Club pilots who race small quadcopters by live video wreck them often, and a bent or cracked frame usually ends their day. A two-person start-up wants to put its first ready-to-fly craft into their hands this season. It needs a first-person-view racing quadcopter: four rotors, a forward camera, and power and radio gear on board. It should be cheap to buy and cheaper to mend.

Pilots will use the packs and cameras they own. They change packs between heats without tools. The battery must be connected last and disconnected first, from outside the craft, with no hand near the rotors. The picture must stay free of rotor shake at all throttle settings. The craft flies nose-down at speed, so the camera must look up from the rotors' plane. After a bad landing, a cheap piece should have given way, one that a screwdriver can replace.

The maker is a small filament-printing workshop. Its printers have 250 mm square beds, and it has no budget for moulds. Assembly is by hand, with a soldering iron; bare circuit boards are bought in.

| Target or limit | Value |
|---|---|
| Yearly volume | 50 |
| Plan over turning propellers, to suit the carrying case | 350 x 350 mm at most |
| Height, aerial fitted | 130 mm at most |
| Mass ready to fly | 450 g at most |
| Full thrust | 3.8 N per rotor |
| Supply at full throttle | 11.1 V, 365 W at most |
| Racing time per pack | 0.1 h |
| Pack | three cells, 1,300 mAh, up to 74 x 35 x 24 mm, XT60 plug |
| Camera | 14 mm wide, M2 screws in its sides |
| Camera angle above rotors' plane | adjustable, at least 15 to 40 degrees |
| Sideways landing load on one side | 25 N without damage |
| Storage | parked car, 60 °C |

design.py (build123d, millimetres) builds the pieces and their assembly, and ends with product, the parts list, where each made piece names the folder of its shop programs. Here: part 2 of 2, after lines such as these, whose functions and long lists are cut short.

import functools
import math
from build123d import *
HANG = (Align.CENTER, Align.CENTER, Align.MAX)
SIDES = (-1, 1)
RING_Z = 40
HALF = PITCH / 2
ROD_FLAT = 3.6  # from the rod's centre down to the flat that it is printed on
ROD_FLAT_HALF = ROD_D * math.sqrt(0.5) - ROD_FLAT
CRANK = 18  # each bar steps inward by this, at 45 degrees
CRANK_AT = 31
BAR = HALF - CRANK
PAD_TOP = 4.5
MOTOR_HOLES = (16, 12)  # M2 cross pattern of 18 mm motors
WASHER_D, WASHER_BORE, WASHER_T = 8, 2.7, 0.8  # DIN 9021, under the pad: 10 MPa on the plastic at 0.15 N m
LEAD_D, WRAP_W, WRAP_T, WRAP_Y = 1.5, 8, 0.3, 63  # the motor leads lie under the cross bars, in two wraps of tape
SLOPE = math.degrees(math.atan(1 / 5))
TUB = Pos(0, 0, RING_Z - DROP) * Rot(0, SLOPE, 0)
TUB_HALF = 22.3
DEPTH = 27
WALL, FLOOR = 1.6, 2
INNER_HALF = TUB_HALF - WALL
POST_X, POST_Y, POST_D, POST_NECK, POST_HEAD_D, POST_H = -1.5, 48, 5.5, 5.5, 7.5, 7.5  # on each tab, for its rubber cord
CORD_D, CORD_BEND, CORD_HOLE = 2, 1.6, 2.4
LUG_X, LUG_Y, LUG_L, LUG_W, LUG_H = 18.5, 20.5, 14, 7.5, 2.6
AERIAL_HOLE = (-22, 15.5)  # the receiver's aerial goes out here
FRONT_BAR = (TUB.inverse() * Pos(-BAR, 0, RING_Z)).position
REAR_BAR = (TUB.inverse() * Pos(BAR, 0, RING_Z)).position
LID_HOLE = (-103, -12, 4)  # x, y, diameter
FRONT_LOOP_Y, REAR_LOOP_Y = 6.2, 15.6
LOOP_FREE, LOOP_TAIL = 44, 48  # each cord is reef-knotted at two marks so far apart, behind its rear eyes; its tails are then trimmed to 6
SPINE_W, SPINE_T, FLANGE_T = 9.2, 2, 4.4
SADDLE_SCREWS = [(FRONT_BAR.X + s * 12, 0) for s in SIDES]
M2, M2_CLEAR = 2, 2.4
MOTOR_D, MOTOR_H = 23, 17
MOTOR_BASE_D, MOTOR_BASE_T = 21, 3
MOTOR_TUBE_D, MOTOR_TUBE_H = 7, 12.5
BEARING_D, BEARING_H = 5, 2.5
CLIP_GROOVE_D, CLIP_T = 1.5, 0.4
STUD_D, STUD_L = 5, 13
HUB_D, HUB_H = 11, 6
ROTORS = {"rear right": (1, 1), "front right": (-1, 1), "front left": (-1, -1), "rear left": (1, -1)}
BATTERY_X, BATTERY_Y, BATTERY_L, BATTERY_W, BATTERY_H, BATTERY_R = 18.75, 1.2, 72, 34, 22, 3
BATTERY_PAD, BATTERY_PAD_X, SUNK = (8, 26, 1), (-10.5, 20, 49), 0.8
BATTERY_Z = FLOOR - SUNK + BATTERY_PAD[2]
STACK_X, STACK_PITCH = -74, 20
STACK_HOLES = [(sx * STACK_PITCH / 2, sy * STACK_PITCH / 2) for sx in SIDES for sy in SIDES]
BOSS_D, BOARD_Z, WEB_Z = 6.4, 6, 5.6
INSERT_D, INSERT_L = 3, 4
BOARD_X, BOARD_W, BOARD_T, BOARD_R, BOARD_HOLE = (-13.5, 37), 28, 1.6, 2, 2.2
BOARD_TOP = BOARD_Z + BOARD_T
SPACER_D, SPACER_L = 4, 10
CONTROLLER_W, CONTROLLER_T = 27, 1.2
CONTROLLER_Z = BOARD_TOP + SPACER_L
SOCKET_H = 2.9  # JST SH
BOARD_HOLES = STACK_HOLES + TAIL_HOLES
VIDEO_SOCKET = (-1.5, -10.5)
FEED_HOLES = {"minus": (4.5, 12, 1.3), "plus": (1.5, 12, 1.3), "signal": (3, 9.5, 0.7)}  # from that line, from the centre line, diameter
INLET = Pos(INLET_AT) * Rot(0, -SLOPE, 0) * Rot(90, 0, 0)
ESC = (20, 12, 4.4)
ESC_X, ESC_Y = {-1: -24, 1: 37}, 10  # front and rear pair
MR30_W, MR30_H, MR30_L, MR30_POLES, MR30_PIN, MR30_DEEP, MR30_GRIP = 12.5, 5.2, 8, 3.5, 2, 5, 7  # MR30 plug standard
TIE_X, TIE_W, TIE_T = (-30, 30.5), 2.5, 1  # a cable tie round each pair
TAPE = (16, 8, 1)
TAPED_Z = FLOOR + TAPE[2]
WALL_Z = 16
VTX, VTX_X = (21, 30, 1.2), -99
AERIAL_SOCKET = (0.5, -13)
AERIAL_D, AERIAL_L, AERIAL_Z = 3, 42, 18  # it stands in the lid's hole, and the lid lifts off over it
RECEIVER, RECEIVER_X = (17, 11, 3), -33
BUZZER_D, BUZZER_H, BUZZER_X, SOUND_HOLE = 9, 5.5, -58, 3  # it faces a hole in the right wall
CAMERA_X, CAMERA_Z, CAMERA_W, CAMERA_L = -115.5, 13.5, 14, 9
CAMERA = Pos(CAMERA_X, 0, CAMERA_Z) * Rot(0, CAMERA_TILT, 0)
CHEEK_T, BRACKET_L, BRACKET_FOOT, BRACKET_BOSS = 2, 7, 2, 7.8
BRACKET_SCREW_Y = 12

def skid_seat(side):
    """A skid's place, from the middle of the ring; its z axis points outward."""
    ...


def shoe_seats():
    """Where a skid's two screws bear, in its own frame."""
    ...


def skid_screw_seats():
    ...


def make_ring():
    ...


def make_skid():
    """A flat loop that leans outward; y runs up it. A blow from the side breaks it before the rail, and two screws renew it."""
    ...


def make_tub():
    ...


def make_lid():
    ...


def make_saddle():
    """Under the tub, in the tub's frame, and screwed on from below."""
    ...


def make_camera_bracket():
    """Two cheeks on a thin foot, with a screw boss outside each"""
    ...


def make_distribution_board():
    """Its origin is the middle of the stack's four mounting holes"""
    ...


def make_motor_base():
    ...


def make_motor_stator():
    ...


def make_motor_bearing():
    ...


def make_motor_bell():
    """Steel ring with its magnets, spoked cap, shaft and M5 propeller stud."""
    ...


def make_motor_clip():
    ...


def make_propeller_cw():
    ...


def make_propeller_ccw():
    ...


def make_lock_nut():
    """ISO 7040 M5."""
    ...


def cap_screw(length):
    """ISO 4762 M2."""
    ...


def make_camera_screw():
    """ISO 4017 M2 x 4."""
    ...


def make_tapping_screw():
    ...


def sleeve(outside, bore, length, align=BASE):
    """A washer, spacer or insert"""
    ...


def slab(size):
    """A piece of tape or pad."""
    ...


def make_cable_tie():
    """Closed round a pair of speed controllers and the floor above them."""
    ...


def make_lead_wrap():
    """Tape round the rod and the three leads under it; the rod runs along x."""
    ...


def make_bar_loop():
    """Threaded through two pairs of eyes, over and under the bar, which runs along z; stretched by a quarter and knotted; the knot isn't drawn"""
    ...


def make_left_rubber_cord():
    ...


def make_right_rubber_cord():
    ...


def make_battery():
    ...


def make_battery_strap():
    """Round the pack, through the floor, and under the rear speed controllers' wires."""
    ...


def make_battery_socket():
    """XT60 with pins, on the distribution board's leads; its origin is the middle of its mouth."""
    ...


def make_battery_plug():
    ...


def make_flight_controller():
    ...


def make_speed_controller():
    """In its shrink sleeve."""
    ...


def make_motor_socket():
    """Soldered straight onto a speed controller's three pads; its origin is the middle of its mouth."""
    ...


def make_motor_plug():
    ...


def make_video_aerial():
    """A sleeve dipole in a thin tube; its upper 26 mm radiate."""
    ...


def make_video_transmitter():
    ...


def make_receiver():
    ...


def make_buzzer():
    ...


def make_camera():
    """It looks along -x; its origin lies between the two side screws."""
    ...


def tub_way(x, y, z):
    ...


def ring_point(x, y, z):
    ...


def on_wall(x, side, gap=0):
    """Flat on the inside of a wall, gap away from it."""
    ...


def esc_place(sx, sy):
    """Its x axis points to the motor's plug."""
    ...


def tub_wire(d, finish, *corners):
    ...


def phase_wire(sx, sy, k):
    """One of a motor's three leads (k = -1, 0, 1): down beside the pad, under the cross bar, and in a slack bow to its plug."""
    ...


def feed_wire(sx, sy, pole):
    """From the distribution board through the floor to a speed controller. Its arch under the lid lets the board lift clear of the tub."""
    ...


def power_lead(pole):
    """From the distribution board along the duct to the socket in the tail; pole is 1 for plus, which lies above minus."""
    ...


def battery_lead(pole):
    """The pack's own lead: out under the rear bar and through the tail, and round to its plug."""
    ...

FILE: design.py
def harness():
    board_nose, controller_tail = STACK_X + BOARD_X[0], STACK_X + CONTROLLER_W / 2
    top_socket, low_socket, board_socket = CONTROLLER_Z + CONTROLLER_T + SOCKET_H / 2, CONTROLLER_Z - SOCKET_H / 2, BOARD_TOP + SOCKET_H / 2
    vtx_top, receiver_face, (hole_x, hole_y) = TAPED_Z + VTX[2], INNER_HALF - TAPE[2] - 1, AERIAL_HOLE
    vx, vy = STACK_X + VIDEO_SOCKET[0] - 0.5, VIDEO_SOCKET[1]
    ax, ay = VTX_X + AERIAL_SOCKET[0], AERIAL_SOCKET[1]
    camera_back = lambda out, y: tuple((CAMERA * Pos(CAMERA_L / 2 + out, y, 4)).position)
    red, black, white, yellow = "red plastic", "black rubber", "white plastic", "yellow plastic"
    return [
        *[phase_wire(sx, sy, k) for sx, sy in ROTORS.values() for k in (-1, 0, 1)],
        *[feed_wire(sx, sy, pole) for sx, sy in ROTORS.values() for pole in FEED_HOLES],
        *[lead(pole) for lead in (battery_lead, power_lead) for pole in SIDES],
        # distribution board to flight controller: four throttle signals, 5 V, two grounds, battery volts
        *[tub_wire(0.8, finish, (board_nose, n - 3.5, board_socket), (board_nose - 7, n - 3.5, board_socket), (board_nose - 7, n - 3.5, low_socket), (board_nose, n - 3.5, low_socket))
          for n, finish in enumerate((white, white, black, red, black, yellow, white, white))],
        # 5 V to the video transmitter
        *[tub_wire(0.8, finish, (vx + n, vy, BOARD_TOP + 1), (vx + n, vy, 15), (STACK_X - 8, n - 7, 14), (board_nose - 1, n - 7, 14), (VTX_X + 5, n - 9.5, 14), (VTX_X + 5, n - 9.5, vtx_top + 3.5))
          for n, finish in enumerate((black, red))],
        # camera: 5 V, ground, video, with a bow for its tilt
        *[tub_wire(0.8, finish, camera_back(0, n - 5), camera_back(11.5 - n, n - 5), (VTX_X - 0.5 - n, 4 - n, 11.5), (VTX_X - 7.8, 4 - n, 11.5), (VTX_X - 7.8, 4 - n, vtx_top + 3.5))
          for n, finish in enumerate((red, black, yellow))],
        # video aerial's coaxial lead
        tub_wire(1.1, black, (ax, ay, vtx_top + 1.3), (ax, ay, vtx_top + 4), (*LID_HOLE[:2], AERIAL_Z - 4), (*LID_HOLE[:2], AERIAL_Z)),
        # receiver: 5 V, ground, serial signal
        *[tub_wire(0.8, finish, (controller_tail, n - 4.5, top_socket), (RECEIVER_X - 11 - n, n - 4.5, top_socket), (RECEIVER_X - 5 - n, ESC_Y, WALL_Z + 2), (RECEIVER_X - 5 - n, receiver_face, WALL_Z + 2))
          for n, finish in enumerate((red, black, white))],
        # its aerial goes out through the floor and lies under the right tab, away from the pack; its tape isn't drawn
        tub_wire(0.8, black, (RECEIVER_X + RECEIVER[0] / 2, receiver_face + 0.5, WALL_Z - 3), (hole_x, receiver_face, WALL_Z - 3), (hole_x, hole_y, FLOOR + 4), (hole_x, hole_y, -1.5),
                 (hole_x + 3, TUB_HALF, -0.5), (POST_X - 6, POST_Y, -0.5)),
        # buzzer
        *[tub_wire(0.8, finish, (controller_tail, n + 3, top_socket), (controller_tail + 3.8 - n, n + 3, top_socket), (BUZZER_X + 0.5 - n, INNER_HALF - BUZZER_H, WALL_Z + 2))
          for n, finish in enumerate((red, black))],
    ]


if __name__ == "__main__":
    # Each motor's x axis lies along its pad; rotors 1 and 3 turn clockwise from above, 2 and 4 anticlockwise
    motors = [Pos(sx * HALF, sy * HALF, RING_Z + PAD_TOP) * Rot(0, 0, -45 * sx * sy) for sx, sy in ROTORS.values()]
    clockwise, anticlockwise = motors[0::2], motors[1::2]
    washer_seats = [m * Pos(s * MOTOR_HOLES[0] / 2, 0, -ROD_FLAT - PAD_TOP) * Rot(180, 0, 0) for m in motors for s in SIDES]
    wraps = [place for sx, sy in ROTORS.values() for place in (Pos(sx * HALF, sy * WRAP_Y, RING_Z) * Rot(0, 0, 90),
                                                               Pos(sx * (BAR + CRANK / 2), sy * (CRANK_AT + CRANK / 2), RING_Z) * Rot(0, 0, 45 * sx * sy))]
    posts = [TUB * Pos(STACK_X + x, y) for x, y in BOARD_HOLES]
    stack = posts[:len(STACK_HOLES)]
    escs = [esc_place(sx, sy) for sx, sy in ROTORS.values()]
    motor_mouths = [place * Pos(ESC[0] / 2 + MR30_L, 0) for place in escs]
    tapes = [*[place * Pos(0, 0, ESC[2] / 2) for place in escs], on_wall(RECEIVER_X, 1), *[TUB * Pos(VTX_X, s * 8, FLOOR) for s in SIDES]]

    skid, base, stator, bearing, bell, clip = make_skid(), make_motor_base(), make_motor_stator(), make_motor_bearing(), make_motor_bell(), make_motor_clip()
    prop_cw, prop_ccw, nut = make_propeller_cw(), make_propeller_ccw(), make_lock_nut()
    motor_screw, stack_screw, board_screw, camera_screw, tapping_screw = cap_screw(12), cap_screw(16), cap_screw(5), make_camera_screw(), make_tapping_screw()
    washer, spacer, insert = sleeve(WASHER_D, WASHER_BORE, WASHER_T), sleeve(SPACER_D, BOARD_HOLE, SPACER_L), sleeve(INSERT_D, M2, INSERT_L, HANG)
    bar_loop, cable_tie, lead_wrap = make_bar_loop(), make_cable_tie(), make_lead_wrap()
    tape, pad, esc, motor_socket, motor_plug = slab(TAPE), slab(BATTERY_PAD), make_speed_controller(), make_motor_socket(), make_motor_plug()

    assembly = Compound(children=[
        Pos(0, 0, RING_Z) * make_ring(),  # Ring-1
        TUB * make_tub(),  # Tub-1
        TUB * Pos(0, 0, DEPTH) * make_lid(),  # Lid-1
        *[Pos(0, 0, RING_Z) * skid_seat(s) * skid for s in SIDES],  # Skid
        TUB * make_saddle(),  # Saddle-1
        *[TUB * Pos(x, y, -FLANGE_T) * Rot(180, 0, 0) * tapping_screw for x, y in SADDLE_SCREWS],  # Tapping screw
        *[TUB * Pos(CAMERA_X, s * BRACKET_SCREW_Y) * Rot(180, 0, 0) * tapping_screw for s in SIDES],  # Tapping screw
        *[Pos(0, 0, RING_Z) * seat * tapping_screw for seat in skid_screw_seats()],  # Tapping screw
        *[TUB * Pos(bar.X, s * y, bar.Z) * Rot(90, 0, 0) * bar_loop for bar, y in ((FRONT_BAR, FRONT_LOOP_Y), (REAR_BAR, REAR_LOOP_Y)) for s in SIDES],  # Rubber loop
        Pos(0, 0, 0) * make_left_rubber_cord(),  # Left rubber cord-1
        Pos(0, 0, 0) * make_right_rubber_cord(),  # Right rubber cord-1
        *[m * base for m in motors],  # Motor base
        *[m * stator for m in motors],  # Motor stator
        *[m * Pos(0, 0, z) * bearing for m in motors for z in (0, MOTOR_TUBE_H - BEARING_H)],  # Motor bearing
        *[m * bell for m in clockwise],  # Motor bell CW
        *[m * bell for m in anticlockwise],  # Motor bell CCW
        *[m * Pos(0, 0, -CLIP_T - 0.05) * clip for m in motors],  # Motor clip
        *[seat * washer for seat in washer_seats],  # Motor washer
        *[seat * Pos(0, 0, WASHER_T) * motor_screw for seat in washer_seats],  # Motor screw, nylon patch
        *[m * Pos(0, 0, MOTOR_H) * prop_cw for m in clockwise],  # Propeller CW
        *[m * Pos(0, 0, MOTOR_H) * Rot(0, 0, 90) * prop_ccw for m in anticlockwise],  # Propeller CCW
        *[m * Pos(0, 0, MOTOR_H + HUB_H) * nut for m in clockwise],  # Left-hand lock nut
        *[m * Pos(0, 0, MOTOR_H + HUB_H) * nut for m in anticlockwise],  # Lock nut
        TUB * Pos(CAMERA_X, 0, FLOOR) * make_camera_bracket(),  # Camera bracket-1
        TUB * CAMERA * make_camera(),  # Camera-1
        *[TUB * Pos(CAMERA_X, s * (CAMERA_W / 2 + CHEEK_T), CAMERA_Z) * Rot(-90 * s, 0, 0) * camera_screw for s in SIDES],  # Camera screw
        *[post * Pos(0, 0, BOARD_Z) * insert for post in posts],  # Insert
        TUB * Pos(STACK_X, 0, BOARD_Z) * make_distribution_board(),  # Distribution board-1
        *[post * Pos(0, 0, BOARD_TOP) * board_screw for post in posts[len(stack):]],  # Board screw, nylon patch
        TUB * INLET * make_battery_socket(),  # Battery socket-1
        *[post * Pos(0, 0, BOARD_TOP) * spacer for post in stack],  # Spacer
        TUB * Pos(STACK_X, 0, CONTROLLER_Z) * make_flight_controller(),  # Flight controller-1
        *[post * Pos(0, 0, CONTROLLER_Z + CONTROLLER_T) * stack_screw for post in stack],  # Stack screw, nylon patch
        *[place * tape for place in tapes],  # Foam tape
        *[place * esc for place in escs],  # Speed controller
        *[place * motor_socket for place in motor_mouths],  # Motor socket
        *[place * motor_plug for place in motor_mouths],  # Motor plug
        *[TUB * Pos(x, 0) * cable_tie for x in TIE_X],  # Cable tie
        *[place * lead_wrap for place in wraps],  # Lead wrap
        TUB * Pos(*LID_HOLE[:2], AERIAL_Z) * make_video_aerial(),  # Video aerial-1
        TUB * Pos(VTX_X, 0, TAPED_Z) * make_video_transmitter(),  # Video transmitter-1
        on_wall(RECEIVER_X, 1, TAPE[2]) * make_receiver(),  # Receiver-1
        on_wall(BUZZER_X, 1) * make_buzzer(),  # Buzzer-1
        *[TUB * Pos(x, BATTERY_Y, FLOOR - SUNK) * pad for x in BATTERY_PAD_X],  # Battery pad
        TUB * Pos(BATTERY_X, BATTERY_Y, BATTERY_Z) * make_battery(),  # Battery-1
        TUB * INLET * make_battery_plug(),  # Battery plug-1
        TUB * Pos(LUG_X, 0) * make_battery_strap(),  # Battery strap-1
    ])

    def copies(name, count, first=1):
        return [f"{name}-{n}" for n in range(first, first + count)]

    def tapped(d, pitch, start, end, male=False):
        return {"male": male, "d": d, "pitch": pitch, "from": start, "to": end}

    up, down, tub_up = [0, 0, 1], [0, 0, -1], tub_way(0, 0, 1)
    bells = ["Motor bell CW-1", "Motor bell CCW-1", "Motor bell CW-2", "Motor bell CCW-2"]
    props = ["Propeller CW-1", "Propeller CCW-1", "Propeller CW-2", "Propeller CCW-2"]
    nuts = ["Left-hand lock nut-1", "Lock nut-1", "Left-hand lock nut-2", "Lock nut-2"]
    loops, ties, pads = copies("Rubber loop", 4), copies("Cable tie", 2), copies("Battery pad", 3)
    cords = ["Left rubber cord-1", "Right rubber cord-1"]
    taped = [*copies("Speed controller", 4), "Receiver-1", "Video transmitter-1", "Video transmitter-1"]
    motor = "brushless outrunner motor 1806, 2300 KV, 11.1 V, 10 A, M5 stud, sold in pairs of both hands"
    stud = [tapped(STUD_D, 0.8, [0, 0, MOTOR_H], [0, 0, MOTOR_H + STUD_L], male=True)]
    base_holes = [(s * MOTOR_HOLES[0] / 2, 0) for s in SIDES] + [(0, s * MOTOR_HOLES[1] / 2) for s in SIDES]
    cord = {"bought": "endless rubber cord 2 mm, 14 inside, 70 Shore A", "material": "rubber EPDM", "finish": "black rubber", "grams": 0.2}
    spin = lambda turns: {name: -sx * sy * 360 * n for (name, (sx, sy)), n in zip(ROTORS.items(), turns)}

    product = {
        "name": "Printed FPV racing quadcopter",
        "yearly": 50,
        "pieces": {
            "Ring": {"folder": "ring", "material": "PETG", "finish": "#9a9693 plastic"},
            "Tub": {"folder": "tub", "material": "PETG", "finish": "#f0b400 plastic"},
            "Lid": {"folder": "lid", "material": "PETG", "finish": "#f7f3ea plastic"},
            "Skid": {"folder": "skid", "material": "PETG", "finish": "#403d3b plastic"},
            "Saddle": {"folder": "saddle", "material": "PETG", "finish": "#403d3b plastic"},
            "Camera bracket": {"folder": "camera_bracket", "material": "PETG", "finish": "#f0b400 plastic"},
            "Distribution board": {"folder": "distribution_board", "material": "FR4", "finish": "green plastic"},
            "Motor base": {"bought": motor, "material": "aluminium 7075", "finish": "grey anodised", "grams": 2.8, "threads": [tapped(M2, 0.4, [x, y, 0], [x, y, MOTOR_BASE_T]) for x, y in base_holes]},
            "Motor stator": {"bought": motor, "material": "copper on silicon steel", "finish": "copper", "grams": 6.8},
            "Motor bearing": {"bought": motor, "material": "bearing steel", "finish": "steel", "grams": 0.2},
            "Motor bell CW": {"bought": motor, "material": "aluminium and steel", "finish": "grey anodised", "grams": 8, "threads": stud},
            "Motor bell CCW": {"bought": motor, "material": "aluminium and steel", "finish": "grey anodised", "grams": 8, "threads": stud},
            "Motor clip": {"bought": motor, "material": "spring steel", "finish": "blackened steel", "grams": 0.03},
            "Motor washer": {"bought": "large washer DIN 9021, 2.7 x 8 x 0.8", "material": "steel", "finish": "zinc steel", "grams": 0.3},
            "Motor screw, nylon patch": {"bought": "ISO4762 M2x12"},  # tightened to 0.15 N m, and locked dry: liquid lock crazes PETG
            "Propeller CW": {"bought": "propeller 5 x 3 inch, two blades, clockwise, bore 5", "material": "PC", "finish": "clear", "grams": 2.6},
            "Propeller CCW": {"bought": "propeller 5 x 3 inch, two blades, anticlockwise, bore 5", "material": "PC", "finish": "clear", "grams": 2.6},
            "Lock nut": {"bought": "ISO7040 M5"},
            "Left-hand lock nut": {"bought": "nylon-insert lock nut M5, left-hand thread", "material": "steel", "finish": "blackened steel", "grams": 1.5, "threads": [tapped(STUD_D, 0.8, [0, 0, 0], [0, 0, 4.7])]},
            "Tapping screw": {"bought": "TAPPING 2.9x9.5"},
            "Cable tie": {"bought": "cable tie 2.5 x 160, nylon, 80 N", "material": "pa66", "finish": "black plastic", "grams": 0.3, "flexible": True},
            "Lead wrap": {"bought": "self-adhesive cloth harness tape, 8 wide, 60 long", "material": "fabric", "finish": "#9a9693 fabric", "grams": 0.1, "flexible": True},
            "Rubber loop": {"bought": f"rubber cord {CORD_D} mm, {LOOP_FREE + 2 * LOOP_TAIL} long, 70 Shore A", "material": "rubber EPDM", "finish": "black rubber", "grams": 0.2},
            "Left rubber cord": cord,
            "Right rubber cord": cord,
            "Camera": {"bought": "FPV camera 14 x 14, 5 V, 110 mA", "material": "ABS", "finish": "black plastic", "grams": 3.5,
                       "threads": [tapped(M2, 0.4, [0, s * CAMERA_W / 2, 0], [0, s * (CAMERA_W / 2 - 3), 0]) for s in SIDES]},
            "Camera screw": {"bought": "ISO4017 M2x4"},  # into the camera's brass inserts; they clamp its tilt, and take a 4 mm spanner from above
            "Insert": {"bought": "INSERT M2x4"},
            "Battery socket": {"bought": "XT60 male connector for leads, 60 A", "material": "pa66 and brass", "finish": "yellow plastic", "grams": 4},
            "Spacer": {"bought": "round spacer M2 x 10, bore 2.2, outside 4, nylon", "material": "pa66", "finish": "white plastic", "grams": 0.1},
            "Flight controller": {"bought": "flight controller 20 x 20, with gyroscope and accelerometer, 5 V, 150 mA", "material": "FR4", "finish": "black plastic", "grams": 4.5},
            "Stack screw, nylon patch": {"bought": "ISO4762 M2x16"},
            "Board screw, nylon patch": {"bought": "ISO4762 M2x5"},
            "Foam tape": {"bought": "double-sided foam tape 16 x 8 x 1", "material": "foam", "finish": "grey rubber", "grams": 0.05},
            "Speed controller": {"bought": "brushless speed controller 12 A, 2 to 4 cells, sleeved", "material": "FR4", "finish": "black plastic", "grams": 5},
            "Motor socket": {"bought": "MR30 three-pole connector, keyed, 15 A", "material": "pa66 and brass", "finish": "yellow plastic", "grams": 1},
            "Motor plug": {"bought": "MR30 three-pole plug on the motor's leads, keyed, 15 A", "material": "pa66 and brass", "finish": "yellow plastic", "grams": 1},
            "Video aerial": {"bought": "sleeve dipole antenna 5.8 GHz, 50 ohm, with U.FL lead", "material": "copper in a nylon tube", "finish": "black plastic", "grams": 0.8},
            "Video transmitter": {"bought": "video transmitter 5.8 GHz, 5 V, 350 mA", "material": "FR4", "finish": "#1f4f8f plastic", "grams": 5},
            "Receiver": {"bought": "radio receiver 2.4 GHz, serial output, 5 V, 60 mA", "material": "FR4", "finish": "#1d6b3a plastic", "grams": 1.6},
            "Buzzer": {"bought": "buzzer 9 mm, 5 V, 30 mA", "material": "PBT", "finish": "black plastic", "grams": 0.8},
            "Battery pad": {"bought": "self-adhesive non-slip battery pad 26 x 8 x 1", "material": "rubber", "finish": "black rubber", "grams": 0.25},
            "Battery": {"bought": "lithium polymer battery 3S, 11.1 V, 1.3 Ah, 45 C, with balance lead", "material": "lithium polymer cells", "finish": "black plastic", "grams": 110},
            "Battery plug": {"bought": "XT60 female plug on the battery's lead, 60 A", "material": "pa66 and brass", "finish": "yellow plastic", "grams": 4},
            "Battery strap": {"bought": "hook-and-loop strap 10 x 150", "material": "fabric", "finish": "black fabric", "grams": 1, "flexible": True},
        },
        "bodies": {"frame": ["Ring-1"], **{f"{name} rotor": [bells[n], props[n], nuts[n], f"Motor clip-{n + 1}"] for n, name in enumerate(ROTORS)}},
        "joins": [
            *[[name, held, "tie"] for name, eye in zip(loops + cords, ["Saddle-1"] * 2 + ["Tub-1"] * 4) for held in ("Ring-1", eye)],
            *[[name, "Ring-1", "glue"] for name in copies("Lead wrap", len(wraps))],  # by its own adhesive
            *[[name, "Tub-1", "press"] for name in copies("Insert", len(posts))],  # knurled, and melted in with a hot iron
            *[[name, held, "glue"] for name, unit in zip(copies("Foam tape", len(taped)), taped) for held in ("Tub-1", unit)],
            *[[name, "Tub-1", "tie"] for name in ties],
            *[[ties[sx > 0], f"Speed controller-{n}", "tie"] for n, (sx, _) in enumerate(ROTORS.values(), 1)],
            *[[f"Motor socket-{n}", f"Speed controller-{n}", "solder"] for n in range(1, 5)],
            *[[f"Motor plug-{n}", f"Motor socket-{n}", "press"] for n in range(1, 5)],  # plugged by hand and held by their sprung pins
            ["Battery plug-1", "Battery socket-1", "press"],  # likewise
            *[[name, "Tub-1", "glue"] for name in ("Battery socket-1", "Video aerial-1", "Buzzer-1", *pads)],
            ["Battery strap-1", "Battery-1", "tie"],  # closed by hook and loop under the floor; the overlap isn't drawn
            ["Battery strap-1", "Tub-1", "tie"],
            ["Lid-1", "Tub-1", "snap"],
        ],
        "joints": [{"name": name, "type": "hinge", "on": "frame", "moves": f"{name} rotor", "at": m.position, "axis": up} for name, m in zip(ROTORS, motors)],
        # 2300 rpm/V is 4.15 N mm/A: 8 A at full throttle, 10 A briefly; 22,000 rpm with the propeller on
        "drives": [{"joint": name, "by": [f"Motor stator-{n + 1}", bells[n]], "rated": 0.03, "peak": 0.04, "speed": 132000, "brake": False} for n, name in enumerate(ROTORS)],
        "balances": True,
        # Battery rail: 3S pack, 11.1 V (12.6 V charged), 33 A at full throttle, 58 A allowed; XT60 in the tail, 14 AWG leads, and a 50 A fuse on the distribution board.
        #   The pack has no cut-off, which would drop the craft: the flight controller reads its volts and sounds the buzzer.
        #   Four 12 A speed controllers hang on the board by 20 AWG pairs; each drives one motor (8 A, 10 A peak) through an MR30 plug and three 22 AWG leads.
        # 5 V rail: the board's step-down converter, 2 A. Eight-wire harness to the flight controller (150 mA), which feeds the receiver (60 mA)
        #   and the buzzer (30 mA); two wires to the video transmitter (350 mA), which feeds the camera (110 mA).
        # Signals: receiver to flight controller by one serial wire; four throttle lines and the battery volts through the harness and the board.
        # Stop: disarming or a lost radio link cuts the throttles; the XT60 plug, outside the tail and below the rotors, isolates. The motors have no brakes or encoders.
        "cables": harness(),
        "order": [
            {"put": ["Ring-1"]},
            *[{"put": names, "from": (skid_seat(s) * shoe_seats()[0]).z_axis.direction, "travel": 12} for n, s in enumerate(SIDES) for names in ([f"Skid-{n + 1}"], copies("Tapping screw", 2, 2 * n + 5))],
            *[{"put": [f"Motor base-{n + 1}", f"Motor stator-{n + 1}", *copies("Motor bearing", 2, 2 * n + 1), bells[n], f"Motor clip-{n + 1}"], "from": up, "travel": 10} for n in range(4)],
            {"put": copies("Motor washer", 8), "from": down, "travel": 10},
            {"put": copies("Motor screw, nylon patch", 8), "from": down, "travel": 15},
            {"put": copies("Lead wrap", len(wraps)), "in_place": "wound"},
            {"group": "camera", "steps": [
                {"put": ["Camera bracket-1"]},
                {"put": ["Camera-1"], "from": tub_up, "travel": 20},
                *[{"put": [name], "from": [0, s, 0], "travel": 8} for name, s in zip(copies("Camera screw", 2), SIDES)]]},
            *[{"group": f"controller {n}", "steps": [{"put": [f"Speed controller-{n}"]}, {"put": [f"Motor socket-{n}"], "from": tub_way(sx, 0, 0), "travel": 8}]}
              for n, (sx, _) in enumerate(ROTORS.values(), 1)],
            {"group": "tub", "steps": [
                {"put": ["Tub-1"]},
                {"put": copies("Insert", len(posts)), "from": tub_up, "travel": 30},
                {"put": ["Saddle-1"], "from": -tub_up, "travel": 10},
                {"put": copies("Tapping screw", 2), "from": -tub_up, "travel": 20},
                {"put": ["@camera"], "path": [tub_way(0, 0, 0.2), tub_way(4, 0, 0), tub_way(0, 0, 30)]},
                {"put": copies("Tapping screw", 2, 3), "from": -tub_up, "travel": 10},
                {"put": ["Foam tape-7", *pads], "from": tub_up, "travel": 30},
                {"put": ["Foam tape-6"], "path": [tub_way(0, 0, 3), [0, 6, 0], tub_way(0, 0, 25)]},
                {"put": ["Video transmitter-1"], "path": [tub_way(0, 0, 4), tub_way(11, 0, 0), tub_way(0, 0, 25)]},
                {"put": ["Video aerial-1"], "from": tub_up, "travel": 15},
                *[{"put": [name], "path": [[0, -3, 0], tub_way(0, 0, 25)]} for name in ("Foam tape-5", "Receiver-1", "Buzzer-1")],
                # board, battery socket and speed controllers are soldered together on the bench; the controllers drop through the hatch on their wires
                {"put": ["Distribution board-1"], "from": tub_up, "travel": 30},
                {"put": [*copies("Board screw, nylon patch", 2), *copies("Spacer", 4)], "from": tub_up, "travel": 25},
                {"put": ["Flight controller-1"], "from": tub_up, "travel": 20},
                {"put": copies("Stack screw, nylon patch", 4), "from": tub_up, "travel": 30},
                {"put": ["Battery socket-1"], "from": up, "travel": 30},
                {"put": copies("Foam tape", 4), "from": -tub_up, "travel": 10},
                *[{"put": [f"@controller {n}"], "from": -tub_up, "travel": 10} for n in range(1, 5)],
                {"put": ties, "in_place": "tied"}]},
            # the tail goes in under the rear bar, the notch is lifted onto it, and the nose swings down onto the front bar
            {"put": ["@tub"], "turn": {"at": ring_point(BAR - ROD_FLAT_HALF, 0, -ROD_FLAT), "axis": [0, 1, 0], "angle": 12},
             "path": [Vector(0, 0, -14).rotate(Axis.Y, SLOPE + 12), Vector(-35, 0, 0).rotate(Axis.Y, SLOPE + 12), [0, 0, 70]]},
            {"put": loops + cords, "in_place": "threaded"},
            *[{"put": [f"Motor plug-{n}"], "path": [tub_way(sx * MR30_DEEP, 0, 0), tub_way(0, 0, -10)]} for n, (sx, _) in enumerate(ROTORS.values(), 1)],
            # the craft stays dead until the last step; the pack's plug is passed out through the tail before the pack is laid in
            {"put": props, "from": up, "travel": 20},
            {"put": nuts, "from": up, "travel": 12},
            {"put": ["Battery-1"], "from": tub_up, "travel": 30},
            {"put": ["Battery strap-1"], "in_place": "tied"},
            {"put": ["Lid-1"], "from": tub_up, "travel": 40},
            {"put": ["Battery plug-1"], "from": [1, 0, 0], "travel": 12},
        ],
        "show": [
            {"move": spin((1, 1, 1, 1)), "seconds": 1.5},
            {"move": spin((6, 6, 6, 6)), "seconds": 2, "steady": True},
            {"move": spin((15, 12, 12, 15)), "seconds": 2.5, "steady": True},
        ],
        "spec": {
            "grams": 400,
            "volts": 11.1,
            "watts": 365,
            "run_hours": 0.1,
            "loads": [{"on": name, "newtons": 3.8, "way": up} for name in copies("Motor base", 4)],  # full thrust
        },
    }
